We build garden machines for a large manufacturer that sells them under its own name and renews the supply contract each year. It asks for a small wire-free robotic lawn mower: one that keeps a family lawn short without a buried boundary wire and drives home to charge. The lawns have slopes, trees, toys, pets and children. The mower has to see obstacles ahead, notice what it touches anyway, and stop its blades when it is lifted, tipped or stopped by hand. Owners must be able to leave it so that nobody can start it. It stays outdoors from spring to autumn and is hosed clean. As the contract reopens yearly, bearings and shaft seals must be standard sizes with several sources.

The manufacturer's dock exists and stays. Its charging tongue meets the mower's nose on the centre line: 36 mm wide, 106 to 116 mm above the ground, with two contact strips on top, 18 mm apart, at 29.4 V and 2 A. A ridge on its base plate, 60 mm wide and 44 mm high, passes under the nose.

We have an assembly hall and a toolroom, with suppliers for machining, sheet metal, castings, forgings, plastics, rubber, springs, electronics and coatings.

| Need | Target or limit |
|---|---|
| Volume | 20,000 a year |
| Size | at most 620 × 470 × 280 mm |
| Mass with battery | at most 10 kg |
| Lawn | 800 m², mown through every two days |
| Cutting width | at least 160 mm |
| Cutting height | at least 25 to 50 mm, set from a phone |
| Blade tips to the body's side | at least 100 mm |
| Speed | at least 20 m/min |
| Slope | 40% |
| Battery | 25.2 V; 1.17 h at 54 W average draw |
| Protection | IP45 |
| Safety | EN 50636-2-107; blades at rest within 2 s |

The designer's answer:

**What the lawn asks of the machine**

I size the loads at the 10 kg limit. A 40% slope is 21.8°, so the weight pulls back with 98 × 0.371 = 36 N. Grass adds about a tenth of what presses on the ground, 9 N. Dropping off a kerb onto one wheel I take as twice the weight, 200 N. A bump at 22 m/min carries ½ × 10 × 0.37² = 0.7 J. If someone picks the mower up by the front of its shell, the 8 kg or so below hang on two mounts, 40 N each.

**Steering around a fixed dock tongue**

Two driven rear wheels steer by their difference in speed, and the front rolls on casters. One caster in the middle would save parts, but its stem would stand where the tongue enters, 106 to 116 mm above the ground. So there are two, 224 mm apart, and the charging contacts sit between them. The nose's lower edge rises from 42 to 48 mm in the middle to pass the dock's ridge.

**A cutter that gives way**

A rigid steel bar of 160 × 40 × 2 mm weighs 0.1 kg and carries 9.5 J at 2,850 rpm. A swinging blade weighs about 5 g and carries ½ × 0.005 × 20² = 1 J, and it folds back when it hits a root. I use four on one disc, pivoted at a radius of 55 mm and reaching 34.6 further. They cut 179 mm and leave 122 mm to the body's side.

The disc is dished by 3 mm, so the hub screws' heads end 1.1 mm above the blades and not below them. Each blade pulls on its shoulder screw with 0.005 × 298² × 0.068 = 30 N, which a brass insert holds. The motor gives 0.2 N m at 2,850 rpm, or 60 W. The hub has a D-bore, and its set screw's dog stands in a hole of the spindle, so it can neither slip nor drop.

**Changing the height without moving the dock contacts**

Raising the whole body on its wheels would lift up to 98 N and shift the contacts against the tongue. Moving only the cutter lifts about 10 N. A small gearmotor turns a Tr8 × 2 screw, rated at 50 N, through a 40 mm stroke from 60 down to 20 mm in 20 s. The thread climbs 2 / (π × 7) = 0.09, just below the usual friction of brass on steel, so the gearbox helps to hold it.

Two bushes on the left rod guide the cutter, with centres 35 mm apart. The screw pulls 37 mm beside that rod, so the slide would jam only above a friction of 35 / (2 × 37) = 0.47. A slot on the right rod just stops rotation. A folding rubber boot closes the floor round the moving motor.

**Torque from a steel shaft into a plastic wheel**

Each wheel needs 45 N / 2 × 0.105 m = 2.4 N m on the slope. Its 42 mm planetary gearmotor is rated at 3 and peaks at 6 N m. At 34 rpm the mower does 22 m/min.

The tread's middle stands 28 mm outside the outer bearing, so the kerb case bends the 12 mm shaft by 200 × 28 = 5.6 N m, or 33 MPa. A flat on the shaft passes the torque on. At 6 N m it presses with about 60 MPa even if it bears on its whole length, which polypropylene would not hold for long. A die-cast aluminium driver takes the flat and passes the torque on by a 17 mm hexagon, at about 8 MPa. The wheel nut clamps the driver metal to metal against the shaft's shoulder.

**A shell that feels every side**

A hinged bumper with switches feels only the nose, while this mower turns on the spot and swings its flanks. So the whole shell floats on four sprung posts. A post's ball stands 30 mm above the middle of its spring and moves 30 × sin 15° = 7.8 mm before buffers in nose and tail meet the chassis. About 30 N should trip it, an estimate to be tested.

Magnets in the shell act on Hall boards through the chassis roof, so no hole is needed for a bump signal. The front posts stand on plungers that rise up to 6 mm when the shell is lifted. The stop key works on its sensors in the same way. Pressing it clears a latch that drops the motor relay and brakes wheels and blades without software.

**Keeping the hose out**

The chassis is two mouldings that meet 150 mm above the ground. A silicone cord of 2.8 mm in a groove of 2.2 is squeezed by a fifth, under 13 screws. The drives seal by O-rings and standard shaft seals, and the lid, camera and battery hatch by foam. A membrane vent evens out the pressure. A removable key in the rear wall makes the mower dead.

**Processes at 20,000 a year**

At a minute a shot, one cavity fills a year's need in 333 hours, so the large pieces are injection moulded:
- Shell and hood are HDPE, which takes knocks.
- The chassis and wheels are PP-GF30, stiff and indifferent to water.
- Drive housings, cutter carrier and lift frame are PA6-GF30, for screws and bearings under load.

Moulds pull straight where they can. Several openings across the parting lean by 3.5°, so the halves shut on each other without a slide.

The bearing seats are bored after moulding. The camera's cover is die-cast aluminium, because it also carries off the vision computer's heat. Blades are stamped and hardened, and studs are headed. The hub is turned and broached.

**Bought parts and leads**

Motors, battery, camera, vision computer, satellite receiver, key switch, bearings and seals are bought. The wheel bearing is a 6801 and its seal 12 × 22 × 7. The seven-cell pack holds 25.2 × 2.5 = 63 Wh.

All leads run inside. The blade motor's lead has a loop for the 40 mm stroke. The upper chassis' leads have loops too, so it can be held above the tub while they are plugged.

**Building it and opening it again**

The lower chassis takes bushes, rods, charging block and key switch, then cutter, lift frame and boot, then drives and casters. The main board and seal follow. The upper chassis comes ready with posts, sensors, keypad and lid. Camera, battery and wheels go on next, and the shell is pressed onto its four balls last.

In service the shell pulls off, a blade needs one screw and the battery four.

**Check against the brief**

- Volume: met for moulding, as even two wheels a mower take one cavity only 667 hours a year, and smaller pieces can have several; assembly time has to be worked out.
- Size: met, 555 × 423 × 247 mm.
- Mass: met, about 9 kg.
- Lawn: to be tested. The gross rate is 0.179 × 22 × 70 = 276 m² a charge. If half is lost to overlap and turns, 800 m² takes six charges, or 6 × (1.17 + 2.5 / 2) = 14.5 hours of the two days, a little more as charging slows at its end.
- Cutting width: met, 179 mm.
- Cutting height: met, 20 to 60 mm, motor-driven and set over the satellite module's 4G link.
- Blade tips to the side: met, 122 mm, and 116 with the shell pushed 6 mm sideways.
- Speed: met, 21 m/min even if the lugs sink in fully.
- Slope: met for torque, 2.4 N m of the rated 3; grip on wet grass is to be tested.
- Battery: met only when new and fully emptied, 63 Wh / 54 W = 1.17 h. A reserve for ageing needs cells of more than 2.5 Ah; the draw itself is to be tested.
- Dock fit: met. The channel leaves 2 mm beside and below the tongue, the contacts lift by 2 mm, and the nose clears the ridge by 4 mm. The controller raises the cutter to 60 mm before docking, since at its lowest it hangs below the ridge's top.
- Standard bearings and seals: met at the wheels, 6801 and 12 × 22 × 7. The blade motor's own aren't specified yet; its order must ask for standard sizes.
- Locking against use: met by the removable key, which is reached from below, inside the shell's tail.
- Blades stopping when tipped or stopped by hand: not shown. The inertial unit's trip angle has to be set above 21.8°, and both stops tried.
- Blades stopping when lifted: missed. They stop when the front is lifted, but not surely when the tail is.
- Safety standard: missed for the same reason; the rest of it is to be tested.
- Safe carrying: missed. There is no grip, and the shell can pull off in the hand.
- IP45, steering without a wire, obstacle and touch detection, and the 2 s stop: to be tested.
- Months outdoors: not shown. UV-stabilised grades must be specified for the outer plastics, and weathered.

Two weak spots I do not accept. Both are needs missed, the model has a remedy for neither, and the mower must not be released before it has.

The rear posts do not sense lifting, so a raised tail relies on the inertial unit, which has to let 21.8° pass as a slope while the blades turn. On level ground the rear wheels can then hang about 293 × 0.371 = 109 mm up, or 343 × 0.371 = 127 mm if the casters point forward. The rear posts must sense lifting too, but the front's plungers cannot simply be copied. A bump of 30 N on the nose, 160 mm below the balls, pulls the tail up with 30 × 160 / 317 = 15 N. Half the shell's weight and two lift springs hold only 7 + 2 × 2 = 11 N, so every tree would count as a lift. A stronger spring and a trip point that tell the two apart have to be worked out, and proved by trial.

There is no carrying handle, so people will lift the mower by a shell that pulls off, and the chassis can drop on their feet. The shell needs a grip, because only a pull on the shell trips the lift sensors, and it must not come off while the mower is carried. What has to be worked out is the grip's place, away from the blades, and a tie from shell to chassis. The tie must hold 200 N, twice the weight, let the shell float 8 mm and rise 6, and open only with a tool.

I accept the other weak spots. The lid is screwed shut. The casters clear the cutter's guard by only about 4 mm. The hatch bows between its screws, so its foam is thicker than the rest. Two points stay open: roots of small ribs are still sharp, and need a radius before moulds are cut. The motor drivers' pins and current limits must be checked against their data sheets before boards are ordered.

design.py (build123d, millimetres) builds the pieces and their assembly, and ends with product, the parts list, where each made piece names the folder of its shop programs. Its other words: bodies: what moves as one, the first standing still; joins: how the copies of a body hold; joints: a tree, each at 0 in the pose drawn; after: joints that move first; holds_by: the pair that keeps a setting, or hand, or load; stops: copies that meet at the end of a range; loops: pins that close a linkage; couples: gears, screws, belts and cables; rolls: how it runs on the floor; springs: their two ends; cables: drawn only; order: each copy with the way it comes from, and how far; show: about six seconds of the product at work; along: threaded on before the wire is fixed; flexes: a piece that bends as the hinge; in_place: wound, tied or threaded where it sits; yearly: how many are made in a year; spec: the ratings, loads, sizes and flows of such a product; turn: leaves its place by turning; drives: what moves each axis; unit: two parts of one bought reducer or screw. Part 1 of 4:

FILE: design.py
"""Wire-free robot lawn mower with a floating shell, four swinging blades and a front camera.

The pieces are drawn in the mower's own frame: X forward, Y left, Z up, on the ground under the middle of the rear axle.
"""
import math
from functools import cache

from build123d import *


# ---- Shell and hood
SHELL_WALL, HOOD_WALL, HOOD_LAND = 3, 3, 2
DECK_DEPTH = 7  # the shell's deck under the hood's surface
SKIRT_FOOT = 30  # the skirt's surface runs on to this height, below its edge
HOOD_AXIS, HOOD_LEAN, HOOD_CROWN, HOOD_FULLNESS = 100, 0.2, 2.6, 7
HOOD_FIRST, HOOD_STEP = -180, 60
HOOD_HALF_WIDTHS = [238, 235, 230, 225, 218, 209, 197, 187, 181, 170, 146, 115, 80]
HOOD_HEIGHTS = [236, 244, 248, 249, 247, 244, 240, 236, 231, 222, 208, 183, 148]
# Stations from the middle of the nose to the middle of the tail, on the left side:
# foot (x, y), knee (x, y, z), shoulder crease, root crease, border of the hood, share of the way round the hood's recess in per cent
STATIONS = [
    ((421, 0), (416, 0, 82), (406, 0, 131), (398, 0, 149), (410, 0, 211), 0),
    ((421, 38), (416, 37, 82), (406, 35, 131), (398, 34, 149), (410, 34, 211), 2.5),
    ((420, 74), (415, 72, 82), (404, 68, 131), (396, 66, 149), (408, 67, 209), 5),
    ((417, 106), (412, 103, 82), (400, 97, 131), (392, 94, 149), (405, 97, 203), 7.5),
    ((412, 133), (407, 129, 82), (394, 120, 131), (386, 117, 149), (398, 124, 192), 9.5),
    ((404, 157), (399, 152, 82), (386, 138, 131), (379, 135, 149), (388, 141, 175), 11),
    ((392, 176), (387, 170, 82), (377, 152, 129), (372, 148, 145), (376, 152, 158), 12.5),
    ((377, 189), (373, 182, 82), (367, 163, 121), (364, 160, 130), (364, 161, 141), 13.5),
    ((364, 196), (361, 189, 82), (357, 171, 115), (355, 167, 121), (355, 167, 128), 14.5),
    ((349, 201), (347, 194, 82), (344, 175, 115), (343, 171, 121), (343, 170, 128), 15.5),
    ((320, 207), (319, 201, 82), (317, 180, 115), (316, 176, 121), (316, 175, 128), 17),
    ((290, 210), (290, 205, 80), (287, 182, 115), (286, 178, 121), (286, 177, 128), 18.5),
    ((274, 211), (274, 207, 77), (270, 184, 114), (271, 178, 121), (271, 177, 128), 19.5),
    ((262, 211), (262, 208, 71), (260, 194, 101), (262, 178, 118), (263, 175, 140), 20.5),
    ((249, 211), (249, 209, 62), (248, 204, 84), (250, 178, 112), (252, 172, 155), 21.5),
    ((232, 212), (232, 210, 60), (232, 206, 82), (233, 177, 112), (234, 167, 180), 23),
    ((212, 212), (212, 210, 60), (212, 207, 82), (212, 175, 112), (216, 163, 201), 25.5),
    ((188, 212), (188, 210, 60), (188, 208, 82), (190, 173, 112), (192, 163, 210), 29),
    ((164, 212), (164, 211, 60), (164, 209, 82), (168, 171, 112), (168, 164, 215), 33),
    ((142, 212), (142, 211, 62), (142, 210, 86), (153, 170, 115), (150, 164, 218), 36.5),
    ((125, 212), (125, 211, 70), (125, 209, 116), (141, 169, 132), (136, 164, 220), 39.5),
    ((108, 212), (108, 210.5, 85), (108, 208, 151), (127, 167, 155), (122, 164, 222), 42.5),
    ((88, 212), (88, 210, 100), (88, 207, 188), (107, 165, 188), (104, 164, 224), 46),
    ((61, 211), (61, 209, 110), (61, 205, 213), (80, 165, 215), (78, 163, 227), 50.5),
    ((27, 209), (27, 207, 112), (27, 203, 223), (46, 166, 223), (46, 161, 231), 56),
    ((-10, 205), (-10, 203, 112), (-10, 199, 224), (2, 162, 226), (2, 158, 235), 63),
    ((-50, 199), (-50, 196, 108), (-50, 191, 224), (-44, 156, 227), (-43, 152, 237), 70.5),
    ((-89, 192), (-87, 189, 104), (-85, 184, 222), (-77, 147, 227), (-75, 142, 239), 76.5),
    ((-115, 184), (-112, 181, 100), (-107, 177, 221), (-96, 136, 227), (-93, 132, 240), 81),
    ((-121, 162), (-118, 161, 98), (-112, 158, 222), (-104, 117, 228), (-100, 115, 242), 84.5),
    ((-125, 120), (-122, 119, 98), (-115, 118, 224), (-107, 86, 228), (-103, 85, 244), 89),
    ((-129, 60), (-126, 60, 98), (-118, 59, 225), (-110, 44, 229), (-106, 43, 246), 94.5),
    ((-129, 0), (-126, 0, 98), (-118, 0, 225), (-110, 0, 229), (-106, 0, 246), 100),
]
# At the same stations: the hood's turned-down lip and its bevel, the shell's set-back under it, blends at knee, shoulder and root, the step at the knee
STYLING = [
    *[(8, 8, 14, 5, 3, 1.5, 0.9)] * 3, (7.5, 8, 15, 5, 3, 1.5, 0.9), (6, 8, 15, 5, 3, 1.5, 0.9), (4, 7, 12, 6, 4, 1.5, 0.9), (2, 6, 7, 8, 5, 1.5, 0.9), (1.5, 5, 3.5, 10, 5, 2, 0.8), (1, 5, 2.5, 14, 4, 2, 0.5),
    *[(1, 5, 2.5, 16, 4, 2, 0)] * 4, (2, 5, 2.5, 14, 6, 3, 0), (2.5, 5, 2.5, 12, 7, 4, 0), *[(3, 6, 2.5, 12, 7, 4, 0)] * 2, *[(4, 7, 2.5, 12, 8, 5, 0)] * 6,
    (5, 8, 2.5, 12, 8, 3, 0), (5.5, 9, 2.5, 12, 8, 2, 0), (6.5, 10, 2.5, 12, 8, 2, 0), (8, 12, 2.5, 14, 7, 2, 0), (10, 13, 2.5, 18, 6, 2, 0), (11.5, 13, 2.5, 24, 5, 2, 1), (13, 12, 2.5, 28, 4, 2, 3), *[(14, 11, 2.5, 28, 4, 2, 3)] * 3,
]
PATCHES = (8, 15, 19, 24, 29, 34, 41, 48, 54, 59)  # half stations at which one patch of a surface meets the next
RECESS_RIM = [(296, 0), (296, 30), (286, 64), (258, 90), (200, 100), (110, 102), (20, 100), (-42, 97), (-74, 90), (-81, 60), (-82, 25), (-82, 0)]
RECESS_FLOOR = [(273, 0), (273, 24), (264, 50), (240, 71), (190, 81), (110, 84), (20, 83), (-36, 81), (-60, 75), (-67, 52), (-68, 22), (-68, 0)]
RECESS_DEPTH, RECESS_LEDGE, RECESS_LIP = 16, 4, 8


def spline_at(values, t):
    """The uniform cubic B-spline of values (numbers or vectors) at t."""
    i = min(max(int(t), 1), len(values) - 3)
    f = t - i
    a, b, c, d = values[i - 1:i + 3]
    return (a * (1 - f) ** 3 + b * (3 * f ** 3 - 6 * f * f + 4) + c * (-3 * f ** 3 + 3 * f * f + 3 * f + 1) + d * f ** 3) / 6


def other_side(p):
    return Vector(p.X, -p.Y, p.Z) if isinstance(p, Vector) else p


def refined(values, times=2):
    """Half of a symmetric loop, smoothed and with more points."""
    values = [Vector(v) if isinstance(v, tuple) else v for v in values]
    padded = [other_side(values[1]), *values, other_side(values[-2])]
    return [spline_at(padded, 1 + k / times) for k in range((len(values) - 1) * times + 1)]


def spread(outline, shares, guide):
    """Points on the outline, where the guide of as many corners has run these per cent of its length."""
    fine, marks, run, out = refined(outline, 24), refined(guide, 24), [0], []
    for a, b in zip(marks, marks[1:]):
        run.append(run[-1] + (b - a).length)
    for share in (0, *(s * run[-1] / 100 for s in shares[1:-1]), run[-1]):
        k = max(i for i in range(len(run) - 1) if run[i] <= share)
        out.append(between(fine[k], fine[k + 1], (share - run[k]) / (run[k + 1] - run[k])))
    return out


def along(ring):
    padded = [other_side(ring[1]), *ring, other_side(ring[-2])]
    return [(b - a).normalized() for a, b in zip(padded, padded[2:])]


def inward(ring):
    return [Vector(-t.Y, t.X).normalized() for t in along(ring)]


def moved_in(ring, by, up=0):
    by = by if isinstance(by, list) else [by] * len(ring)
    return [p + n * d + Vector(0, 0, up) for p, n, d in zip(ring, inward(ring), by)]


def level(ring, z, scale=1, about=100):
    return [Vector(about + (p.X - about) * scale, p.Y * scale, z) for p in ring]


def beyond_hood(x, y, z):
    """Below 0 under the hood's surface, above 0 outside it."""
    half, top = (spline_at(sizes, (x - HOOD_FIRST) / HOOD_STEP) for sizes in (HOOD_HALF_WIDTHS, HOOD_HEIGHTS))
    rise = max(z - HOOD_AXIS, 0)
    return abs(y / (half - HOOD_LEAN * rise)) ** HOOD_CROWN + (rise / (top - HOOD_AXIS)) ** HOOD_FULLNESS - 1


def hood_normal(p):
    x, y, z = p
    return Vector(*(beyond_hood(x + a, y + b, z + c) - beyond_hood(x - a, y - b, z - c) for a, b, c in ((0.1, 0, 0), (0, 0.1, 0), (0, 0, 0.1)))).normalized()


def on_hood(p, depth=0, plumb=False):
    """The point of the hood's surface that lies over p, seen from the hood's axis or from straight below, and depth under it."""
    x, y, z = p
    start, angle, near, far = (y, 0, 40, 260) if plumb else (0, math.atan2(y, z - HOOD_AXIS), 40, 260)
    for _ in range(24):
        reach = (near + far) / 2
        point = (x, start + reach * math.sin(angle), HOOD_AXIS + reach * math.cos(angle))
        near, far = (reach, far) if beyond_hood(*point) < 0 else (near, reach)
    return Vector(point) - hood_normal(point) * depth if depth else Vector(point)


def between(a, b, t):
    return a + (b - a) * t


def blended(rings, blends, curved=None):
    """Bands of surface from ring to ring, with a round blend at each inner ring. curved: {band: depth under the hood's surface that it follows}."""
    curved, count = curved or {}, len(rings[0])
    widths = [[(q - p).length for p, q in zip(a, b)] for a, b in zip(rings, rings[1:])]
    sizes = [[0] * count]
    for k, blend in enumerate(blends):
        blend = blend if isinstance(blend, list) else [blend] * count
        sizes.append([1 / (d ** -4 + (0.46 * a) ** -4 + (0.46 * b) ** -4) ** 0.25 if d else 0 for d, a, b in zip(blend, widths[k], widths[k + 1])])
    sizes.append([0] * count)
    bands = []
    for k, (a, b) in enumerate(zip(rings, rings[1:])):
        steps = 6 if k in curved else 1
        band = [[between(p, q, between(s / w, 1 - e / w, i / steps)) for p, q, s, e, w in zip(a, b, sizes[k], sizes[k + 1], widths[k])] for i in range(steps + 1)]
        if k in curved:
            band = [[on_hood(p + hood_normal(on_hood(p)) * curved[k], curved[k]) for p in ring] for ring in band]
        if k and sizes[k][0]:
            bands.append([bands[-1][-1], [(p + c * 2 + q) / 4 for p, c, q in zip(bands[-1][-1], a, band[0])], band[0]])
        elif k:
            band[0] = bands[-1][-1]
        bands.append(band)
    return bands


def ring_edge(ring, first, last):
    """A stretch of the smooth curve that the ring's points guide, which is square to the mower's middle plane at both ends."""
    p = [other_side(ring[1]), *ring, other_side(ring[-2])][first:last + 3]
    poles = [(p[0] + p[1] * 4 + p[2]) / 6, (p[1] * 2 + p[2]) / 3, *p[2:-2], (p[-2] * 2 + p[-3]) / 3, (p[-1] + p[-2] * 4 + p[-3]) / 6]
    return Edge.make_bspline(poles, [0] * 3 + [k / (last - first) for k in range(last - first + 1)] + [1] * 3, 3)


def lies_on(shape, axis, value=0):
    return all(abs(getattr(p, axis) - value) < 1e-3 for e in shape.edges()[:6] for p in (e @ 0, e @ 0.5))


def skinned(bands, patches=()):
    """The left half of the solid that the bands enclose; a first and a last ring that stay apart are flat, and are capped."""
    stretches = list(zip((0, *patches), (*patches, len(bands[0][0]) - 1)))
    faces = [f for band in bands for f in Shell.make_loft([Wire([ring_edge(r, *s) for s in stretches]) for r in band], len(band) == 2).faces()]
    if bands[0][0] is not bands[-1][-1]:
        faces += [Face(Wire([*e, Edge.make_line(e[-1] @ 1, e[0] @ 0)])) for e in ([ring_edge(r, *s) for s in stretches] for r in (bands[0][0], bands[-1][-1]))]
    middle = Wire.combine([e for f in faces for e in f.edges() if lies_on(e, "Y")], 1e-4)
    return Solid(Shell(faces + [Face(w) for w in middle]))


def whole(half):
    """The left half and its mirror image as one solid."""
    faces = [f for f in half.faces() if not lies_on(f, "Y")]
    return Solid(Shell(faces + list(Compound(faces).mirror(Plane.XZ).faces())))


def hollowed(outer, inner, floor):
    """The wall between two half bodies that stand on one floor."""
    flats = [[next(f for f in body.faces() if lies_on(f, *plane)) for body in (outer, inner)] for plane in (("Y", 0), ("Z", floor))]
    walls = [f for body in (outer, inner) for f in body.faces() if not any(f.is_same(flat) for pair in flats for flat in pair)]
    return Solid(Shell(walls + [f for a, b in flats for f in (a - b).faces()]))


def chain(*rings):
    return [[a, b] for a, b in zip(rings, rings[1:])]


def offset_rings(rings, wall):
    """The rings of the wall's inner face, mitred at each crease."""
    out = []
    for k, ring in enumerate(rings):
        pairs = [(rings[i], rings[i + 1]) for i in (max(k - 1, 0), min(k, len(rings) - 2))]
        normals = [[t.cross(q - p).normalized() for t, p, q in zip(along(ring), a, b)] for a, b in pairs]
        out.append([p - (m + n) * (wall / (1 + m.dot(n))) for p, m, n in zip(ring, *normals)])
    return out


@cache
def guides():
    """The feature lines of shell and hood."""
    g = dict(zip(("foot", "knee", "shoulder", "root", "border"), (refined([s[k] for s in STATIONS]) for k in range(5))))
    g.update(zip(("lip", "bevel", "set_back", "knee_blend", "shoulder_blend", "root_blend", "step"), (refined([s[k] for s in STYLING]) for k in range(7))))
    shares = refined([s[5] for s in STATIONS])
    g["foot"], g["border"] = level(g["foot"], SKIRT_FOOT), [on_hood(p) for p in g["border"]]
    g["edge"] = [p - Vector(0, 0, d) for p, d in zip(g["border"], g["lip"])]
    g["bevel"] = [on_hood(p + hood_normal(p).cross(t) * d) for p, t, d in zip(g["border"], along(g["border"]), g["bevel"])]
    g["rim"] = [on_hood(p, plumb=True) for p in spread(RECESS_RIM, shares, RECESS_RIM)]
    g["floor"] = [Vector(p.X, p.Y, r.Z - RECESS_DEPTH) for p, r in zip(spread(RECESS_FLOOR, shares, RECESS_RIM), g["rim"])]
    g["seat"] = [p + Vector(0, 0, 0.35 * (d - 2.5)) for p, d in zip(moved_in(g["edge"], g["set_back"], -0.7), g["set_back"])]
    return g


@cache
def hood_bands():
    """The hood's outer and inner face, each from its edge to its opening."""
    g = guides()
    ledge = moved_in(g["floor"], RECESS_LEDGE, -1)
    outer = [g["edge"], g["bevel"], g["rim"], g["floor"], ledge, moved_in(ledge, 1, -RECESS_LIP)]
    inner = offset_rings(outer, HOOD_WALL)
    inner[0], inner[1], inner[-1] = moved_in(g["edge"], HOOD_LAND), [on_hood(p, HOOD_WALL) for p in g["bevel"]], moved_in(outer[-1], -HOOD_LAND)
    return blended(outer, [6, 6, 2, 1.5], {1: 0}), blended(inner, [4, 4, 2, 0], {1: HOOD_WALL})


def stepped(bands, steps):
    """Sets the skirt out below the middle of the knee."""
    a, m, b = bands[1]
    out = [n * -s for n, s in zip(inward(bands[0][0]), steps)]
    at = lambda t: [p * ((1 - t) * (1 - 2 * t)) + q * (4 * t * (1 - t)) + r * (t * (2 * t - 1)) for p, q, r in zip(a, m, b)]
    foot, start, low, knee = ([p + d for p, d in zip(ring, out)] for ring in (bands[0][0], a, at(0.23), at(0.46)))
    return [[foot, start], [start, low, knee], [knee, top := at(0.54)], [top, at(0.77), b], *bands[2:]]


@cache
def shell_bodies():
    """The left half of the shell's outer body, and of the room inside it."""
    g = guides()
    brim = [between(a, b, 0.14) for a, b in zip(g["bevel"], g["rim"])]
    brim = [p + n * (0.6 * d) for p, n, d in zip(brim, inward(g["edge"]), g["set_back"])]
    outer = [g["foot"], g["knee"], g["shoulder"], g["root"], g["seat"], [on_hood(p, DECK_DEPTH) for p in brim], [on_hood(p, DECK_DEPTH) for p in g["rim"]]]
    outer.append(moved_in(g["floor"], -3.5, 0.5 - DECK_DEPTH))
    inner = offset_rings(outer, SHELL_WALL)
    inner[0] = level(inner[0], SKIRT_FOOT)
    inner[5] = [on_hood(p, DECK_DEPTH + SHELL_WALL) for p in brim]
    outside = stepped(blended(outer, [g["knee_blend"], g["shoulder_blend"], g["root_blend"], 0, 0, 0], {5: DECK_DEPTH}), g["step"])
    inside = blended(inner, [g["knee_blend"], [d * 0.7 for d in g["shoulder_blend"]], 0, 0, 0, 0], {5: DECK_DEPTH + SHELL_WALL})
    foot, start, knee = (moved_in(ring, [-s * share for s in g["step"]]) for ring, share in ((inside[0][0], 1), (inside[1][0], 0.9), (inside[1][1], 0.25)))
    inside[:2] = [foot, start], [start, knee, inside[1][2]]
    return skinned(outside + chain(outside[-1][-1], level(g["floor"], 200, 0.6)), PATCHES), skinned(inside + chain(inside[-1][-1], level(g["floor"], 190, 0.6)), PATCHES)


@cache
def hood_skin():
    outside, inside = hood_bands()
    return skinned(outside + chain(outside[-1][-1], inside[-1][-1]) + [b[::-1] for b in inside[::-1]] + chain(inside[0][0], outside[0][0]), PATCHES)


# ---- Plain features that many pieces share
DRAFT, SHUT_OFF = 1, 3.5  # an opening's edge leans by the second where a mould's halves shut on each other across it
BOSS_BLEND = 1  # at the roots of bosses
CUT, KEEP = Mode.SUBTRACT, Mode.INTERSECT
SIDES = (1, -1)
PILOT = {2.9: 2.3, 3.5: 2.8, 4.2: 3.3}  # core holes for thread-forming screws, ISO 7049
CLEAR = {2.9: 3.3, 3.5: 3.9, 4.2: 4.6}


def lean(height, angle=DRAFT):
    return abs(height) * math.tan(math.radians(angle))


def paired(spots):
    return [(s[0], side * s[1], *s[2:]) for s in spots for side in SIDES]


def round_pattern(radius, count, first=0):
    return [(radius * math.cos(a), radius * math.sin(a)) for a in (math.radians(first + 360 * k / count) for k in range(count))]


def peg(x, y, z0, z1, d, angle=DRAFT):
    """A round boss or core pin, d across at its free end z1 and wider at its root z0."""
    plane = Plane((x, y, z0), x_dir=(1, 0, 0), z_dir=(0, 0, z1 - z0))
    return Solid.make_cone(d / 2 + lean(z1 - z0, angle), d / 2, abs(z1 - z0), plane) if angle else Solid.make_cylinder(d / 2, abs(z1 - z0), plane)


def blind(x, y, face, way, size, depth):
    """The core hole for a thread-forming screw, from its face inward (way: 1 up, -1 down)."""
    return peg(x, y, face - way, face + way * depth, PILOT[size] - lean(depth, 0.5), 0.5)


def set_out(points, z=0, grow=0):
    """The corners of an outline that is set out by grow: tip, radius, the way there and on, the way out, and the angle turned."""
    points = [(*p, 0)[:3] for p in points]
    if sum(a[0] * b[1] - a[1] * b[0] for a, b in zip(points, points[1:] + points[:1])) < 0:
        points.reverse()
    for a, b, c in zip(points[-1:] + points, points, points[1:] + points[:1]):
        come, go = Vector(b[0] - a[0], b[1] - a[1]).normalized(), Vector(c[0] - b[0], c[1] - b[1]).normalized()
        turn = math.atan2(come.cross(go).Z, come.dot(go))
        out = Vector(come.Y + go.Y, -come.X - go.X).normalized()
        yield Vector(b[0], b[1], z) + out * (grow / math.cos(turn / 2)), max(b[2] + math.copysign(1, turn) * grow, 0.3) if b[2] else 0, come, go, out, turn


def outline(points, z=0, grow=0):
    """A closed outline through (x, y) or (x, y, corner radius), set out by grow."""
    corners = []
    for tip, r, come, go, out, turn in set_out(points, z, grow):
        run = r * abs(math.tan(turn / 2))
        corners.append((tip - come * run, tip - out * math.copysign(r / math.cos(turn / 2) - r, turn), tip + go * run) if r else (tip,))
    edges = []
    for here, there in zip(corners, corners[1:] + corners[:1]):
        if len(here) > 1:
            edges.append(Edge.make_three_point_arc(*here))
        if (there[0] - here[-1]).length > 1e-5:
            edges.append(Edge.make_line(here[-1], there[0]))
    return Wire(edges)


def rectangle(x0, x1, y0, y1, r=0):
    return [(x0, y0, r), (x1, y0, r), (x1, y1, r), (x0, y1, r)]


def symmetric(half):
    return [*half, *((p[0], -p[1], *p[2:]) for p in half[::-1] if p[1])]


def stack(points, *levels, plane=Plane.XY):
    """A body of one outline through levels of (height, how far it is set out there)."""
    return Solid.make_loft([plane * outline(points, z, grow) for z, grow in levels], True)


def pad(points, z0, z1, angle=DRAFT, grow=0, plane=Plane.XY):
    """A drafted pad or pocket that has its outline at the free end z1 and is wider at its root z0."""
    if not angle:
        return Solid.extrude(plane * Face(outline(points, z0, grow)), plane.z_dir * (z1 - z0))
    return stack(points, (z0, grow + lean(z1 - z0, angle)), (z1, grow), plane=plane)


def raked(points, z0, z1, grow=0, way=1):
    """A pad or pocket whose front (way: 1) or back (-1) leans by SHUT_OFF."""
    end, more = max(way * p[0] for p in points), lean(z1 - z0, SHUT_OFF) - lean(z1 - z0)
    root = [(x + way * more * (way * x == end), *rest) for x, *rest in points]
    return Solid.make_loft([outline(root, z0, grow + lean(z1 - z0)), outline(points, z1, grow)], True)


def at_height(edges, z):
    return [e for e in edges if all(abs((e @ t).Z - z) < 0.01 for t in (0, 0.5, 1))]


def creases(body, low=0, high=300):
    """The edges between two heights at which a body's faces meet at an angle."""
    normals = {}
    for face in body.faces():
        for edge in face.edges():
            normals.setdefault(edge, []).append(face.normal_at(edge @ 0.5))
    return [edge for edge, (first, *other) in normals.items() if low < (edge @ 0.5).Z < high and other and first.get_angle(other[0]) > 10]


def rounded(body, z, radius):
    """A pad or pocket with the edge at this height rounded."""
    return body.fillet(radius, at_height(body.edges(), z))


def rib(a, b, z0, z1, width=1.6, angle=0.6):
    way = Vector(b[0] - a[0], b[1] - a[1])
    return pad(rectangle(0, way.length, -width / 2, width / 2), z0, z1, angle, plane=Plane((*a, 0), x_dir=way, z_dir=(0, 0, 1)))


def turned(profile, x=0, y=0):
    """A body of revolution about Z from (radius, height) or (radius, height, corner radius)."""
    return Pos(x, y) * Solid.revolve(Plane.XZ * Face(outline(profile)), 360, Axis.Z)


def both_sides(*shapes):
    return [*shapes, *(s.mirror(Plane.XZ) for s in shapes)]


SIDE_VIEW, FRONT_VIEW = Plane((0, 0, 0), x_dir=(1, 0, 0), z_dir=(0, -1, 0)), Plane.YZ

# ---- Shell
ARCH = [(-140, 188), (-109, 194), (-83, 199), (-47, 206), (-11, 210.5), (25, 208), (52, 197), (74, 179), (92, 152), (101, 120), (104.5, 85), (107, 55)]
SKIRT_EDGE, NOSE_EDGE, TAIL_EDGE, SKIRT_CORNER = 40, 42, 62, 15
NOSE_NOTCH = symmetric([(20, 140), (NOSE_EDGE, 140), (NOSE_EDGE, 64, 30), (48, 32, 30)])  # (height, y): clears the ridge of the dock's base plate
TAIL, TAIL_WALL = [(-75, 129), (-108, 129, 26), (-137, 98)], 1.8  # the tail's side wall, behind the wheel; its rear face has one step and no recess
WINDOW_OUTER = [(419, 0, 82), (419, 20, 82), (418.5, 44, 82), (417, 58, 85), (414, 62, 100), (409, 65, 122), (404, 67, 134), (400, 68, 150), (398, 69, 170), (398, 70, 232), (398, 60, 236), (398, 30, 236), (398, 0, 236)]
WINDOW_INNER = [(0, 99), (16, 99), (34, 99), (44, 100), (48, 112), (50, 124), (53, 136), (55, 150), (57, 170), (58, 226), (50, 230), (25, 230), (0, 230)]
WINDOW_SILL, WINDOW_RAKE = (403, 99), 0.3
GRILLE_FIRST, GRILLE_PITCH, GRILLE_BAR, GRILLE_PROUD, GRILLE_INNER, GRILLE_BARS = 152, 6.2, 3.6, 1.6, 72, 8
SKIRT_RIBS = {2: 11, 5: 9, 7: 9, 10: 9, 13: 9, 17: 9, 20: 9, 22: 14, 27: 9, 31: 9, 33: 20, 36: 9, 39: 16, 57: 9, 62: 9}  # place along the skirt's guide: depth
# Buffers inside nose and tail meet the chassis where the posts have bent as far as they may: x of the face, y from and to, lower edge
NOSE_BUFFER, TAIL_BUFFER, BUFFER_WALL = (352, 97, 108, 136), (-90.9, 64, 88, 142), 1.8
HOOD_SCREWS = [(72, 138, 216), (279, 153, 168), (366, 84, 196)]  # x, y, height of the boss's face
HOOD_TABS, TAB_LENGTH, TAB_WIDTH = [(56, 150, 211), (147, 151, 201), (233, 156, 178), (324, 156, 134)], 26, 1.6  # all lie fore and aft, and the front two some 10 inboard of the hood's edge
SLOT_LIPS, SLOT_FALL, SLOT_LAND = (164, 147), 0.68, 6  # the front tab's slot crosses a steep wall, so its lips are cut back square: their heights, their fall toward the nose
BUMPER_HALF, BUMPER_TOP, BUMPER_WALL, BUMPER_PEG_HEIGHT, BUMPER_PEGS, BUMPER_PEG = 153, 70, 2.8, 58, (25, 78, 125), 4
BUMPER_GAP, STAKE_D, STAKE_HEIGHT, STAKE_AT = 0.5, 7, 1.7, 3.2  # the pegs are heat-staked behind the skirt
FRONT_POST, REAR_POST, POST_HEIGHT = (285, 73, 160), (-32, 96, 170), 50  # x, y, height of the seat; seat to ball
BUMP_MAGNET, BUMP_MAGNET_Z, MAGNET_D, MAGNET_THICK = (24, 103), 211.5, 10, 3  # in a well of the shell, under a finger of the hood
SOCKET_D, SOCKET_DROP, SOCKET_LEDGE, SOCKET_BARB, DECK_OPENING = 16, 4, 3, 0.8, 7


def hood_plane(x, y, depth):
    p = on_hood(Vector(x, y), plumb=True)
    return Plane(p - hood_normal(p) * depth, z_dir=hood_normal(p))


def window(grow, behind=0):
    """The left half of the funnel round the camera, set out by grow, and run on behind its inner edge."""
    def grown(points):
        ring = [Vector(p) for p in points]
        return [p + Vector(0, t.Z, -t.Y).normalized() * grow for p, t in zip(ring, along(ring))]

    def set_back(back):
        ring = [Vector(0, p.Y * (1 - 0.002 * back), p.Z + 0.002 * back * (150 - p.Z)) for p in grown([(0, y, z) for y, z in WINDOW_INNER])]
        return [Vector(WINDOW_SILL[0] - back - WINDOW_RAKE * (p.Z - WINDOW_SILL[1]), p.Y, p.Z) for p in ring]

    outer = grown(WINDOW_OUTER)
    return skinned(chain([Vector(440, p.Y * 1.06, p.Z + (p.Z - 150) * 0.06) for p in outer], outer, set_back(0), *[set_back(behind)] * bool(behind)))


def grille_bar(z):
    g = guides()
    spots = [between(a, b, (z + GRILLE_BAR / 2 - a.Z) / (b.Z - a.Z)) for a, b in zip(g["root"][:15], g["seat"]) if b.Z > a.Z + 3]
    tops = [Vector(b.Y, b.Z) for b in g["seat"][:16]]
    end = next(between(a, b, (a.Y - z - GRILLE_BAR - 2) / (a.Y - b.Y)).X for a, b in zip(tops, tops[1:]) if b.Y < z + GRILLE_BAR + 2)
    ys = [between(GRILLE_INNER, end, k / 4) for k in range(5)]
    xs = [next(between(a.X, b.X, (y - a.Y) / (b.Y - a.Y)) for a, b in zip(spots, spots[1:]) if b.Y > y or b is spots[-1]) for y in ys]
    face, back = ([Vector(x + d, y, z) for x, y in zip(xs, ys)] for d in (GRILLE_PROUD, -2))
    return Solid.extrude(Face(Wire([Edge.make_spline(face), Edge.make_line(face[-1], back[-1]), Edge.make_spline(back[::-1]), Edge.make_line(back[0], face[0])])), (0, 0, GRILLE_BAR))


def tail():
    """The plan of the tail, between the wheels."""
    return pad([(150, -20), (150, TAIL[0][1]), *TAIL[1:], (TAIL[2][0], -20)], 250, SKIRT_FOOT - 15, 0.6)


def arch():
    corner = [ARCH[-1], (112, 44.4), (ARCH[-1][0] + SKIRT_CORNER, SKIRT_EDGE)]
    with BuildPart() as cut:
        with BuildSketch(Plane.XZ.offset(-240)):
            with BuildLine():
                Spline(*ARCH)
                ThreePointArc(*corner)
                Polyline(corner[-1], (300, SKIRT_EDGE), (360, NOSE_EDGE), (440, NOSE_EDGE), (440, 20), (-140, 20), ARCH[0])
            make_face()
        extrude(amount=150)
        add(tail(), mode=CUT)
    return cut.part


def buffers():
    """An angle rib behind the grille and a channel in the tail, both hanging from the deck."""
    w, (x, y0, y1, z) = BUFFER_WALL, NOSE_BUFFER
    nose = pad([(x, y0), (415, y0), (415, y0 + w), (x + w, y0 + w), (x + w, y1), (x, y1)], 215, z, 0.55)
    x, y0, y1, z = TAIL_BUFFER
    return [nose, pad([(x, y0), (-135, y0), (-135, y0 + w), (x - w, y0 + w), (x - w, y1 - w), (-135, y1 - w), (-135, y1), (x, y1)], 250, z, 0.55)]


def tab_slot(x, y, z, inboard=0):
    return pad(rectangle(x - TAB_LENGTH / 2, x + TAB_LENGTH / 2, y - 1 - inboard, y + 1), z - 4, z + 50, 0.6, 0.8)


def front_slot():
    """The front tab's slot, which widens under its upper lip, and the pocket that ends its lower lip."""
    x, y, z = HOOD_TABS[-1]
    upper, lower = (Plane((x, y, height), z_dir=(SLOT_FALL, 0, 1)) for height in SLOT_LIPS)
    lip = pad(rectangle(x - TAB_LENGTH, x + TAB_LENGTH, y - 2 * SLOT_LAND, y - 2.4), z + 60, z, 0.6).split(upper, Keep.TOP)
    return tab_slot(x, y, z, SLOT_LAND) - lip, pad(rectangle(x - TAB_LENGTH / 2 + 1.5, x + TAB_LENGTH / 2, y + 1.5, y + SLOT_LAND), z + 50, z, SHUT_OFF).split(lower, Keep.TOP)


@cache
def shell_forms():
    """The shell's left half as its outer body with the grille, the hollows in its front, the room inside, and what is cut away from below."""
    g = guides()
    outer, inner = shell_bodies()
    (x0, y0), (x1, y1, r), (x2, y2) = TAIL
    tail_wall = pad([(x0, y0 + 0.6), (x1 - 0.3, y1 + 0.6, r), (x2 - 0.9, y2), (x2, y2 - 1.4 * TAIL_WALL), (x1 + 0.4 * TAIL_WALL, y1 - TAIL_WALL, r - TAIL_WALL), (x0, y0 - TAIL_WALL)], 240, TAIL_EDGE - 5, 0.6)
    ribs = [rib(tuple(p + n)[:2], tuple(p + n * depth)[:2], 130, 54 if p.X > 0 else 68, 1.3, 0.5) for p, n, depth in ((g["foot"][k], inward(g["foot"])[k], depth) for k, depth in SKIRT_RIBS.items())]
    wells = [peg(x, y, 250, z - SHELL_WALL, 17, 2) for x, y, z in HOOD_SCREWS]
    collars = [peg(x, y, z + POST_HEIGHT + 24, z + POST_HEIGHT - SOCKET_DROP, SOCKET_D + 7) for x, y, z in (FRONT_POST, REAR_POST)]
    with BuildPart() as outside:
        add(outer)
        add([grille_bar(GRILLE_FIRST + k * GRILLE_PITCH) for k in range(GRILLE_BARS)])
        add([peg(x, y, 250, z, 12, 2) for x, y, z in HOOD_SCREWS] + [peg(*BUMP_MAGNET, 250, BUMP_MAGNET_Z, MAGNET_D + 0.3)], mode=CUT)
        add([peg(x, y, 255, z + POST_HEIGHT + SOCKET_LEDGE, SOCKET_D + 2.4) for x, y, z in (FRONT_POST, REAR_POST)], mode=CUT)
    with BuildPart() as room:
        add(inner)
        add([*wells, *collars, peg(*BUMP_MAGNET, 245, BUMP_MAGNET_Z - 1.5, MAGNET_D + 4), tail_wall, *ribs, *buffers(), window(SHELL_WALL - 0.5)], mode=CUT)
    cuts = [arch(), pad(rectangle(-140, -40, -5, 140), 20, TAIL_EDGE, 0), pad([(y, z, *r) for z, y, *r in NOSE_NOTCH], 380, 440, 0, plane=FRONT_VIEW)]
    cuts.append(skinned(chain(level(moved_in(g["floor"], -DECK_OPENING - 1), 185), level(moved_in(g["floor"], -DECK_OPENING + 1), 250))).cut(peg(*REAR_POST[:2], 180, 255, SOCKET_D + 6, 0.5)))
    cuts += [peg(x, y, z - 6, z + 1, CLEAR[3.5], 0) for x, y, z in HOOD_SCREWS]
    cuts += [peg(x, y, z + POST_HEIGHT - 10, z + POST_HEIGHT + SOCKET_LEDGE + 1, SOCKET_D, 0.5) for x, y, z in (FRONT_POST, REAR_POST)]
    cuts += [tab_slot(*tab) for tab in HOOD_TABS[:-1]] + [front_slot()[0]]
    front = [window(0, 6), *(FRONT_VIEW * peg(y, BUMPER_PEG_HEIGHT, 440, 402, BUMPER_PEG, 0) for y in BUMPER_PEGS)]
    return outside.solid(), front, room.solid(), cuts


@cache
def make_shell():
    outside, front, room, cuts = shell_forms()
    with BuildPart() as shell:
        add(hollowed(outside, room, SKIRT_FOOT))
        add(cuts + front, mode=CUT)
        add(front_slot()[1], mode=CUT)
    return whole(shell.solid())


def hood_fittings():
    """Screw bosses, locating tabs and the magnet's finger under the hood's left half, and the bosses' core holes."""
    posts = [(peg(x, y, 255, z, 7.5), x, y) for x, y, z in HOOD_SCREWS]
    posts += [(pad(rectangle(x - TAB_LENGTH / 2, x + TAB_LENGTH / 2, y - TAB_WIDTH / 2, y + TAB_WIDTH / 2), 255, z, 0.6), x, y) for x, y, z in HOOD_TABS]
    x, y = BUMP_MAGNET
    posts.append((pad(rectangle(x - 2, x + 2, y - TAB_WIDTH / 2, y + TAB_WIDTH / 2), 255, BUMP_MAGNET_Z + MAGNET_THICK + 0.2, 0.6), x, y))
    holes = [blind(x, y, z, 1, 3.5, (top := on_hood(Vector(x, y), plumb=True)).Z - z - HOOD_WALL / hood_normal(top).Z) for x, y, z in HOOD_SCREWS]
    return [p.split(hood_plane(x, y, 1.9), Keep.BOTTOM) for p, x, y in posts], holes


@cache
def make_hood():
    fittings, holes = hood_fittings()
    with BuildPart() as hood:
        add(hood_skin())
        add([f.cut(*holes) for f in fittings])
    return whole(hood.solid())


def skirt_front(y, z):
    """How far forward the skirt's face stands."""
    g = guides()
    line = [between(a, b, (z - a.Z) / (b.Z - a.Z)) + n * -s for a, b, n, s in zip(g["foot"], g["knee"], inward(g["foot"]), g["step"])]
    fine = refined(line[:20], 6)
    return next(between(a.X, b.X, (abs(y) - a.Y) / (b.Y - a.Y)) for a, b in zip(fine, fine[1:]) if b.Y > abs(y))


def bumper_slab(back, front):
    """What lies between two faces that follow the skirt at these distances."""
    ys = [k * 16 for k in range(-10, 11)]
    wires = []
    for z in (NOSE_EDGE - 5, BUMPER_TOP + 4):
        a, b = (Edge.make_spline([(skirt_front(y, z) + d, y, z) for y in ys], parameters=ys) for d in (back, front))
        wires.append(Wire([a, Edge.make_line(a @ 1, b @ 1), b, Edge.make_line(b @ 0, a @ 0)]))
    return Solid.make_loft(wires, True)


BUMPER_FACE = symmetric([(BUMPER_TOP, BUMPER_HALF - 6, 8), (NOSE_EDGE, BUMPER_HALF, 2), (NOSE_EDGE, 64, 30), (48, 32, 30)])  # (height, y)


def bumper_pegs(d, depth, angle=0.6):
    """Pegs that reach this far behind the skirt's face."""
    return [FRONT_VIEW * peg(y, BUMPER_PEG_HEIGHT, (x := skirt_front(y, BUMPER_PEG_HEIGHT)) + 2, x - depth, d, angle) for y in (*BUMPER_PEGS, *(-y for y in BUMPER_PEGS))]


def bumper_strip():
    return bumper_slab(BUMPER_GAP, BUMPER_GAP + BUMPER_WALL) & pad([(y, z, r) for z, y, r in BUMPER_FACE], 390, 430, 0, plane=FRONT_VIEW)


@cache
def make_bumper():
    heads = bumper_slab(-STAKE_AT - STAKE_HEIGHT, -STAKE_AT)
    with BuildPart() as bumper:
        add(bumper_strip())
        add(bumper_pegs(BUMPER_PEG - 0.2, STAKE_AT + STAKE_HEIGHT / 2))
        add([head & heads for head in bumper_pegs(STAKE_D, 10, 0)])
    return bumper.part


# ---- Axes
AXLE_Z, TREAD_IN, TREAD_OUT = 105, 160, 190
DISC_X, CUT_HIGH, CUT_LOW = 183, 60, 20
STEM, TRAIL, CASTER_R = (318, 112), 25, 49.5

# ---- Lower chassis
WALL, SPLIT, TUB_Z, FLOOR_Z, RAMP = 3.5, 150, 62, 97, (62, 99)
PLAN = symmetric([(-76, 95, 14), (-36, 126, 10), (36, 126, 10), (98, 97, 24), (289, 97, 24), (343, 58, 12)])
WALL_BLEND = WALL / 2  # in the inside corners between the chassis' walls
TUB_DRAFT, TUB_BLEND, FLANGE, FLANGE_THICK = 2, 7, 7, 4.5
SEAL_AT, SEAL_GROOVE, SEAL_DEPTH, SEAL_WIDTH, SEAL_HEIGHT = 2.5, 3.6, 2.2, 2.4, 2.8
LUGS = [(-86.5, 0, 1, 0), *((x, s * y, a, s * b) for x, y, a, b in ((-63, 118.5, 0.6, -0.8), (68, 122.5, -0.4, -0.9), (122, 107.5, 0, -1), (201, 107.5, 0, -1), (270, 107.5, 0, -1), (353.5, 50, -1, 0)) for s in SIDES)]  # x, y, way to the wall
LUG_D, LUG_FOOT, LUG_SPLAY = 9, 134, 10
WING, WING_FOOT = [(219, 87, 0), (272, 139, 8), (324, 137, 10), (344, 104, 10), (337, 50, 0), (280, 87, 0)], 126
WING_RIBS = [((262, 90), (262, 135)), ((284, 90), (284, STEM[1])), ((240, STEM[1]), STEM), (STEM, (326, 140)), (STEM, (347, 105)), (STEM, (301, 87))]
WING_SOCKET, WING_SOCKET_D, WING_HOLES, WING_PIN = (284, 124.5), 18, [(256.5, 116.5, 3.5), (303, 130.5, 6)], (327, 87)  # a ring with four windows for an accessory, drain holes, a locating pin
CONE_D, CONE_TOP_D, CONE_TOP, STEM_FOOT, SCALLOP_R, SCALLOP_TOP = 36, 20, 174, 122, 48, 117
DRIVE_SIDE, DRIVE_PAD, DRIVE_BORE, DRIVE_BOLTS, DRIVE_BLEND = 65, 135, 50, 26, 0.8
BAY, BAY_TOP, BATTERY = (-56, 46, -44, 44), 111, (-55, 23, -43, 43)  # seven 18650 cells, and a finger's room at their plug
HATCH = symmetric([(-66, 46, 10), (-55, 50, 2), (-53, 59.5, 4), (36, 59.5, 4), (38, 52, 2), (52, 47, 12), (53, 38, 2), (56, 36, 2)])
HATCH_SCREWS, HATCH_THICK, HATCH_GAP = paired([(-47, 54), (31, 54)]), 3, 0.5
GASKET_THICK, GASKET_SEAT = 2, 1.4  # foam gaskets, squeezed by 30 per cent
HATCH_GASKET = rectangle(*BAY, 6), 2.8, 4.6  # outline, how far the band's middle is set out, width
HATCH_FOAM, HATCH_FOAM_SEAT = 3, 1.9  # the hatch's gasket is thicker, and stays squeezed where the hatch bows between its screws
BOARD_Z, BOARD_SCREWS, BAY_LEAD, BAY_LEAD_D = 132, paired([(-50, 38), (40, 38)]), (33, 0), 21  # the hole passes the battery lead's plug
SWITCH, SWITCH_D, SWITCH_HOLE = (-66, 95), 19, 19.5  # y and height of the key switch in the rear wall
WELL_D, BOOT_SCREW_R, BOOT_SCREW_COUNT = 86, 58, 8
ROD, ROD_D, ROD_LENGTH, ROD_FOOT, LEAD_X = (136, 36), 8, 100, 102, 126
CUP_BOTTOM, CUP_TOP, ARM_THICK, SLEEVE_TOP = 76.5, 155, 3, 196
STROKE = CUT_HIGH - CUT_LOW
ROD_BOSS_TOP = CUP_TOP - ARM_THICK - STROKE
TOWER_SCREWS = paired([(118, 60), (138, 60)])
# The dock's tongue comes in by the window under the camera, and runs through the charging block, which hangs in a tunnel of the nose
CHARGER, CHARGER_TOP, CHARGER_FOOT, CHARGER_WALL = (311, 363, -34, 34), 134, 99, 2.4
CHARGER_SCREWS, CONTACT_SCREWS = paired([(335, 27)]), paired([(320, 9)])
TUNNEL = rectangle(CHARGER[0], 400, *CHARGER[2:], 3)
TUNNEL_BLEND, CHARGER_CHAMFER = 1.2, 1  # round the tunnel's roof, and on the block's rim that lies in it
LOOM_Y = 75
LOOM_CLIPS = paired([(165, LOOM_Y), (245, LOOM_Y)])
BOOT_PATTERN = round_pattern(BOOT_SCREW_R, BOOT_SCREW_COUNT, 180 / BOOT_SCREW_COUNT)
BOOT_SCREWS = [(DISC_X + x, y) for x, y in BOOT_PATTERN]


def drive_plane(side):
    """X forward and Z outward along the axle, from the mower's middle."""
    return Plane((0, 0, AXLE_Z), x_dir=(1, 0, 0), z_dir=(0, side, 0))


def drive_bolts():
    return [(a * DRIVE_BOLTS, b * DRIVE_BOLTS) for a in SIDES for b in SIDES]


def tub(inset, top):
    """The lower chassis' outer body, or with an inset its room."""
    slope = (FLOOR_Z - TUB_Z) / (RAMP[1] - RAMP[0])
    shift = inset * math.tan(math.atan(slope) / 2)
    with BuildPart() as body:
        add(stack(PLAN, (TUB_Z + inset, -inset - lean(SPLIT - TUB_Z - inset, TUB_DRAFT)), (top, -inset + lean(top - SPLIT, TUB_DRAFT))))
        add(pad([(RAMP[0] - shift - 20, TUB_Z + inset - 20 * slope), (RAMP[1] - shift, FLOOR_Z + inset, 10), (400, FLOOR_Z + inset), (400, 30)], -150, 150, 0, plane=SIDE_VIEW), mode=CUT)
        fillet([e for e in body.edges() if max((e @ t).Z for t in (0, 0.5, 1)) < FLOOR_Z + inset + 0.1 and not (abs((e @ 0.5).Y) < 1 and 0 < (e @ 0.5).X < 200)], TUB_BLEND - inset)
        add([rounded(peg(*stem, 80, SCALLOP_TOP + inset, 2 * (SCALLOP_R + inset), 3), SCALLOP_TOP + inset, WALL_BLEND + inset) for stem in paired([STEM])], mode=CUT)
        add(rounded(pad(TUNNEL, 80, CHARGER_TOP + inset, grow=0.4 + inset), CHARGER_TOP + inset, TUNNEL_BLEND + inset), mode=CUT)
        if inset:
            fillet(creases(body.part, FLOOR_Z, SPLIT), WALL_BLEND)
    return body.part

def wing():
    """The left caster's outrigger: a ribbed tray, open below, with the cone that guides the stem."""
    with BuildPart() as room:
        add(rounded(pad(WING, WING_FOOT - 1, SPLIT - WALL, grow=-2.5), SPLIT - WALL, WALL_BLEND))
        add(turned([(0, SPLIT - 5), (CONE_D / 2 - 2.6, SPLIT - 5), (CONE_D / 2 - 3.2, SPLIT + 8), (9.6, CONE_TOP - 4), (0, CONE_TOP - 4)], *STEM))
        add([rib(a, b, CONE_TOP, WING_FOOT + 2, 1.3, 0.55) for a, b in WING_RIBS], mode=CUT)
        add(peg(*WING_SOCKET, SPLIT, SPLIT - 10, WING_SOCKET_D) - peg(*WING_SOCKET, SPLIT - 11, SPLIT + 1, WING_SOCKET_D - 3.6), mode=CUT)
    with BuildPart() as tray:
        add(pad(WING, SPLIT, WING_FOOT))
        add(turned([(0, SPLIT - 1), (CONE_D / 2, SPLIT - 1), (CONE_D / 2 - 0.5, SPLIT + 9, 3), (CONE_TOP_D / 2, CONE_TOP, 2), (0, CONE_TOP)], *STEM))
        add(room.part, mode=CUT)
        add([peg(*STEM, CONE_TOP - 3, STEM_FOOT, 14.5, 0.6), peg(*WING_PIN, SPLIT - 1, SPLIT + 14, 3.2, 4)])
        add([peg(x, y, SPLIT + 1, SPLIT - WALL - 1, d) for x, y, d in WING_HOLES], mode=CUT)
        add([Pos(*WING_SOCKET) * Rot(0, 0, 90 * k) * pad(rectangle(3.2, 6.2, -1.6, 1.6, 0.4), SPLIT + 1, SPLIT - WALL - 1) for k in range(4)], mode=CUT)
        add(stack(PLAN, (100, -2), (SPLIT + 1, -2)), mode=CUT)
    return tray.part


def lug_plane(x, y, a, b):
    """From a flange screw, X toward the wall."""
    return Plane((x, y, 0), x_dir=(a, b, 0), z_dir=(0, 0, 1))


def lug_web(lug, z0, z1):
    """The flange swells out to each screw."""
    return pad([(-1.8, -3.4), (-1.8, 3.4), (7, LUG_SPLAY + 4), (7, -LUG_SPLAY - 4)], z0, z1, plane=lug_plane(*lug))


def lug_gussets(lug):
    return [lug_plane(*lug) * rib((1, side * 1.8), (13, side * LUG_SPLAY), SPLIT - 1, LUG_FOOT + 1, 1.6) for side in SIDES]


def stem_bore():
    return turned([(0, STEM_FOOT - 1), (5, STEM_FOOT - 1), (5, STEM_FOOT + 9.5), (4.7, STEM_FOOT + 9.5), (4.4, SPLIT), (4.6, CONE_TOP - 9.5), (5, CONE_TOP - 9.5), (5, CONE_TOP + 1), (0, CONE_TOP + 1)], *STEM)


def drive_pad():
    """The seat of a drive housing, along the axle."""
    half = DRIVE_SIDE / 2
    with BuildPart() as seat:
        add(pad(rectangle(-half, half, -half, half, 10.5), 122.5, DRIVE_PAD))
        add(pad(rectangle(-half, half, -half, half, 10.5), DRIVE_PAD + 1, 122, grow=-2.4), mode=CUT)
        add([peg(x, y, 122.5, DRIVE_PAD, 8.4) for x, y in drive_bolts()] + [peg(0, 0, 122.5, DRIVE_PAD, DRIVE_BORE + 5)])
    return seat.part


def drive_holes():
    return [turned([(0, 115), (DRIVE_BORE / 2 - 0.2, 115), (DRIVE_BORE / 2, DRIVE_PAD - 1), (DRIVE_BORE / 2 + 0.8, DRIVE_PAD + 0.5), (0, DRIVE_PAD + 0.5)]), *(blind(x, y, DRIVE_PAD, -1, 4.2, 11.5) for x, y in drive_bolts())]


@cache
def make_lower_chassis():
    seat = TUB_Z + HATCH_THICK
    floor = FLOOR_Z + WALL
    with BuildPart() as chassis:
        add(tub(0, SPLIT))
        add(stack(PLAN, (SPLIT - FLANGE_THICK, FLANGE - 0.1), (SPLIT, FLANGE)))
        fillet(at_height(chassis.edges(Select.NEW), SPLIT - FLANGE_THICK), WALL_BLEND)
        add([peg(x, y, SPLIT, LUG_FOOT, LUG_D) for x, y, _, _ in LUGS])
        add([s for lug in LUGS if not WING[0][0] < lug[0] < STEM[0] for s in (lug_web(lug, SPLIT, SPLIT - FLANGE_THICK), *lug_gussets(lug))])
        add(both_sides(wing()))
        add([drive_plane(side) * drive_pad() for side in SIDES])
        fillet(chassis.edges(Select.NEW), DRIVE_BLEND)
        add([rounded(peg(x, y, CHARGER_TOP + 1, CHARGER_FOOT + CHARGER_WALL, 7, 0.6), CHARGER_FOOT + CHARGER_WALL, CHEEK_BLEND / 2) for x, y in CHARGER_SCREWS])
        add(tub(WALL, SPLIT + 1), mode=CUT)
        # battery bay and the hatch's seat
        add([pad(HATCH, TUB_Z + 1, seat + 2.6, grow=3), pad(rectangle(*BAY, 6), seat, seat + HATCH_FOAM_SEAT + 2.6, grow=8)])
        add(pad(rectangle(*BAY, 6), seat, BAY_TOP, grow=WALL - lean(BAY_TOP - seat)))
        fillet(chassis.edges(Select.NEW), WALL_BLEND)
        add([peg(x, y, seat, seat + 15, 8) for x, y in HATCH_SCREWS] + [peg(x, y, BAY_TOP - 1, BOARD_Z, 6.5) for x, y in BOARD_SCREWS])
        add([pad(HATCH, TUB_Z - 1, seat, grow=HATCH_GAP), pad(rectangle(*BAY, 6), TUB_Z, seat + HATCH_FOAM_SEAT, grow=5.5)], mode=CUT)
        add(rounded(pad(rectangle(*BAY, 6), seat, BAY_TOP - WALL, grow=-lean(BAY_TOP - seat)), BAY_TOP - WALL, WALL_BLEND), mode=CUT)
        # cutter well, lift and looms
        add([peg(DISC_X, 0, floor - 1, floor + 8, WELL_D + 5)] + [peg(x, y, floor - 1, ROD_BOSS_TOP, ROD_D + 5) for x, y in paired([ROD])])
        fillet(chassis.edges(Select.NEW), WALL_BLEND)
        add([peg(x, y, floor - 1, ROD_BOSS_TOP, 7.5) for x, y in TOWER_SCREWS] + [peg(x, y, floor - 1, floor + 8, 7) for x, y in BOOT_SCREWS])
        fillet(chassis.edges(Select.NEW), BOSS_BLEND)
        add([rib((x - 5, y + d), (x + 5, y + d), floor - 1, floor + 16, 1.8) for x, y in LOOM_CLIPS for d in (-5, 5)])
        add([rib(a, b, floor - 1, floor + 6) for a, b in (((244, 22), (300, 22)), ((244, -22), (300, -22)), ((270, -52), (270, 52)))])
        add([peg(DISC_X, 0, FLOOR_Z - 1, floor + 9, WELL_D), peg(*BAY_LEAD, BAY_TOP + 1, BAY_TOP - 4, BAY_LEAD_D), *both_sides(stem_bore())], mode=CUT)
        add(FRONT_VIEW * peg(*SWITCH, PLAN[0][0], PLAN[0][0] + 7, SWITCH_HOLE), mode=CUT)
        add([peg(x, y, ROD_BOSS_TOP + 1, ROD_FOOT, ROD_D - 0.08, 0) for x, y in paired([ROD])] + [peg(x, y, CHARGER_TOP + WALL + 1, CHARGER_TOP - 1, CONTACT_HOLE, 0) for x, y in CONTACT_SCREWS], mode=CUT)
        add([blind(x, y, SPLIT, -1, 4.2, 14) for x, y, _, _ in LUGS] + [blind(x, y, seat, 1, 4.2, 12.5) for x, y in HATCH_SCREWS] + [blind(x, y, BOARD_Z, -1, 2.9, 20) for x, y in BOARD_SCREWS], mode=CUT)
        add([blind(x, y, ROD_BOSS_TOP, -1, 3.5, 12) for x, y in TOWER_SCREWS] + [blind(x, y, FLOOR_Z, 1, 3.5, 9) for x, y in BOOT_SCREWS], mode=CUT)
        add([hole for x, y in CHARGER_SCREWS for hole in (blind(x, y, CHARGER_FOOT + CHARGER_WALL, 1, 3.5, 14), peg(x, y, CHARGER_TOP + WALL + 1, CHARGER_FOOT + 19, 3.6, 0.8))], mode=CUT)
        add([drive_plane(side) * hole for side in SIDES for hole in drive_holes()], mode=CUT)
        add(band(PLAN, SEAL_AT, SEAL_GROOVE, SPLIT - SEAL_DEPTH, SPLIT + 1), mode=CUT)
    return chassis.part


def band(points, middle, width, z0, z1):
    """A flat ring that follows an outline."""
    return Solid.extrude(Face(outline(points, z0, middle + width / 2), [outline(points, z0, middle - width / 2)]), (0, 0, z1 - z0))


def make_chassis_seal():
    with BuildPart() as seal:
        add(band(PLAN, SEAL_AT, SEAL_WIDTH, 0, SEAL_HEIGHT))
    return seal.part


def make_hatch():
    with BuildPart() as hatch:
        add(pad(HATCH, HATCH_THICK, 0))
        add(band(rectangle(*BAY, 6), -2, 1.8, 1, HATCH_THICK + 3))
        add([rib((x, -41.5), (x, 41.5), 1, HATCH_THICK + height, 1.5) for x, height in ((-35, 2.5), (-5, 2.5), (BATTERY[1] + 1.2, 9))])
        add([peg(x, y, -1, HATCH_THICK + 1, CLEAR[4.2], 0) for x, y in HATCH_SCREWS], mode=CUT)
        add([pad(rectangle(-25, 5, y - 15, y + 15, 1), -1, 0.4, 0) for y in (-27, 27)] + [pad(rectangle(-31, -24, 53.5, 56.5, 1.2), -1, 1.5, 0)], mode=CUT)
    return hatch.part


def make_hatch_gasket():
    with BuildPart() as gasket:
        add(band(*HATCH_GASKET, 0, HATCH_FOAM))
    return gasket.part


# ---- Charging block
CHANNEL, BAR_TOP, BAR_RIBS = (313.6, 353, -20, 20), 104, (-12, -4, 4, 12)  # it takes a tongue 36 wide, from 106 to 116 above the ground
GATE = symmetric([(352, 21), (357, 24), (368, 24)])  # the flared mouth over the cross bar
CHARGER_RIM = CHARGER_TOP - CHARGER_CHAMFER
CHEEK_BLEND = 1  # the chassis' bosses stand on the cheeks' floors, just inside it
CONTACT_THICK, CONTACT_WIDTH, CONTACT_TAIL, CONTACT_HOLE, CONTACT_SLIT, CONTACT_ROOT = 0.5, 14, 5, 3.2, 1.2, 3
# From the screw: straights, and between them bends (degrees, inner radius). The strip runs forward under the roof, turns down, and trails back as a ramp with a crest and a turned-up tip.
CONTACT_RUNS, CONTACT_BENDS = (29, 3, 21, 3), ((-90, 1.5), (-60, 1.5), (-55, 3))
CONTACT_Z, CONTACT_NUT = CHARGER_TOP - CHARGER_WALL, 5.5  # the nut clamps the strip to the screw's head, and lies in a hexagon of the roof


def charger_gate():
    return raked(GATE, CHARGER_TOP + 1, BAR_TOP, way=-1)


def charger_body():
    return raked(rectangle(*CHARGER, 3), CHARGER_RIM, CHARGER_FOOT, -0.4)


def make_charging_block():
    """Two hollow cheeks, the roof that carries the contacts, and a ribbed cross bar."""
    x0, x1, _, y = CHARGER
    w, inner = CHARGER_WALL, CHANNEL[3] + CHARGER_WALL
    cheek = [(x0 + w, inner + 0.2, 1.8), (GATE[0][0] - w - 2, inner + 0.2, 1.8), (GATE[1][0] - 1, GATE[1][1] + w + 0.5, 1.8), (x1 - w, GATE[1][1] + w + 0.5, 1.8), (x1 - w, y - w + 0.3, 1.8), (x0 + w, y - w + 0.3, 1.8)]
    with BuildPart() as block:
        add(charger_body())
        extrude(block.faces().sort_by(Axis.Z)[-1], CHARGER_CHAMFER, taper=45)
        add([rounded(pad(rectangle(*CHANNEL, 2), CHARGER_FOOT - 1, CONTACT_Z), CONTACT_Z, w / 2), charger_gate()], mode=CUT)
        add(both_sides(rounded(raked(cheek, CHARGER_TOP + 1, CHARGER_FOOT + w, -0.3), CHARGER_FOOT + w, CHEEK_BLEND)), mode=CUT)
        add(pad(symmetric([(CHANNEL[1] + 2, 18.5, 0.5), (x1 - 2.4, 21.5, 0.5)]), CHARGER_FOOT - 1, BAR_TOP - w, 2), mode=CUT)
        add([rib((CHANNEL[1] + 1, y), (x1 - 1.5, y), BAR_TOP - 1, CHARGER_FOOT + 0.4, 1.3) for y in BAR_RIBS])
        add(rib((CHANNEL[0] - 1, 0), (GATE[0][0] - 3, 0), CONTACT_Z + 1, CONTACT_Z - 6, 1.4))
        add([peg(x, y, CHARGER_FOOT + w + 1, CHARGER_FOOT - 1, CLEAR[3.5], 0) for x, y in CHARGER_SCREWS], mode=CUT)
        add([pad(rectangle(323, 328, y - 2.2, y + 2.2, 1), CHARGER_FOOT - 1, CHARGER_FOOT + 0.6, 3) for _, y in CHARGER_SCREWS] + [peg(347, y, CHARGER_FOOT + w + 1, CHARGER_FOOT - 1, 4, 0) for _, y in CHARGER_SCREWS], mode=CUT)  # the holes drain the cheeks
        with BuildSketch(Plane.XY.offset(CONTACT_Z)):
            with Locations(*CONTACT_SCREWS):
                RegularPolygon(CONTACT_NUT / 2 + 0.1, 6, major_radius=False)
        extrude(amount=w, mode=CUT)
    return block.part


def contact_faces():
    """The strip's outer and inner face from the side: for each straight its two ends, for each bend three points."""
    point, heading, faces = Vector(-CONTACT_TAIL, 0), 0, ([], [])
    toward = lambda degrees: Vector(math.cos(math.radians(degrees)), math.sin(math.radians(degrees)))
    for run, (angle, radius) in zip((CONTACT_TAIL + CONTACT_RUNS[0], *CONTACT_RUNS[1:]), (*CONTACT_BENDS, (0, 0))):
        start, point = point, point + toward(heading) * run
        centre = point + toward(heading - 90) * (radius + CONTACT_THICK)
        for face, depth in zip(faces, (0, CONTACT_THICK)):
            face.append([p + toward(heading - 90) * depth for p in (start, point)])
            if angle:
                face.append([centre + toward(heading + 90 + angle * k / 2) * (radius + CONTACT_THICK - depth) for k in range(3)])
        point, heading = faces[0][-1][-1], heading + angle
    return faces


def make_contact():
    """Two sprung fingers on one tail; the origin is the screw hole in the face that lies on the block."""
    outer, inner = contact_faces()
    root, crest = outer[4]
    way = (crest - root).normalized()
    with BuildPart() as contact:
        with BuildSketch(Plane.XZ):
            with BuildLine():
                for points in outer + inner:
                    ThreePointArc(*points) if len(points) > 2 else Line(*points)
                Line(outer[0][0], inner[0][0])
                Line(outer[-1][-1], inner[-1][-1])
            make_face()
        extrude(amount=CONTACT_WIDTH / 2, both=True)
        slit = pad(rectangle(CONTACT_ROOT, 35, -CONTACT_SLIT / 2, CONTACT_SLIT / 2, 0.5), -6, 6, 0, plane=Plane((root.X, 0, root.Y), x_dir=(way.X, 0, way.Y), z_dir=(-way.Y, 0, way.X)))
        add([peg(0, 0, 1, -2, CONTACT_HOLE, 0), slit], mode=CUT)
    return contact.part


# ---- Upper chassis
ROOF_REAR, ROOF_FALL, ROOF_END, PLATFORM_START, TOP_DRAFT, ROOF_BLEND = 205, 0.026, 238, 254, 6, 4.2
PLINTH, PLINTH_TOP = symmetric([(-39, 69, 8), (24, 69, 6), (34, 62, 6), (170, 62, 200), (249, 44, 44)]), 210
POST_POCKET, POCKET_EDGE, POST_SCREW_R, POST_TURN = (-100, 2, 73), 1.5, 23, 25
WELL_DEPTH, PLUNGER_WELL = 15, 22
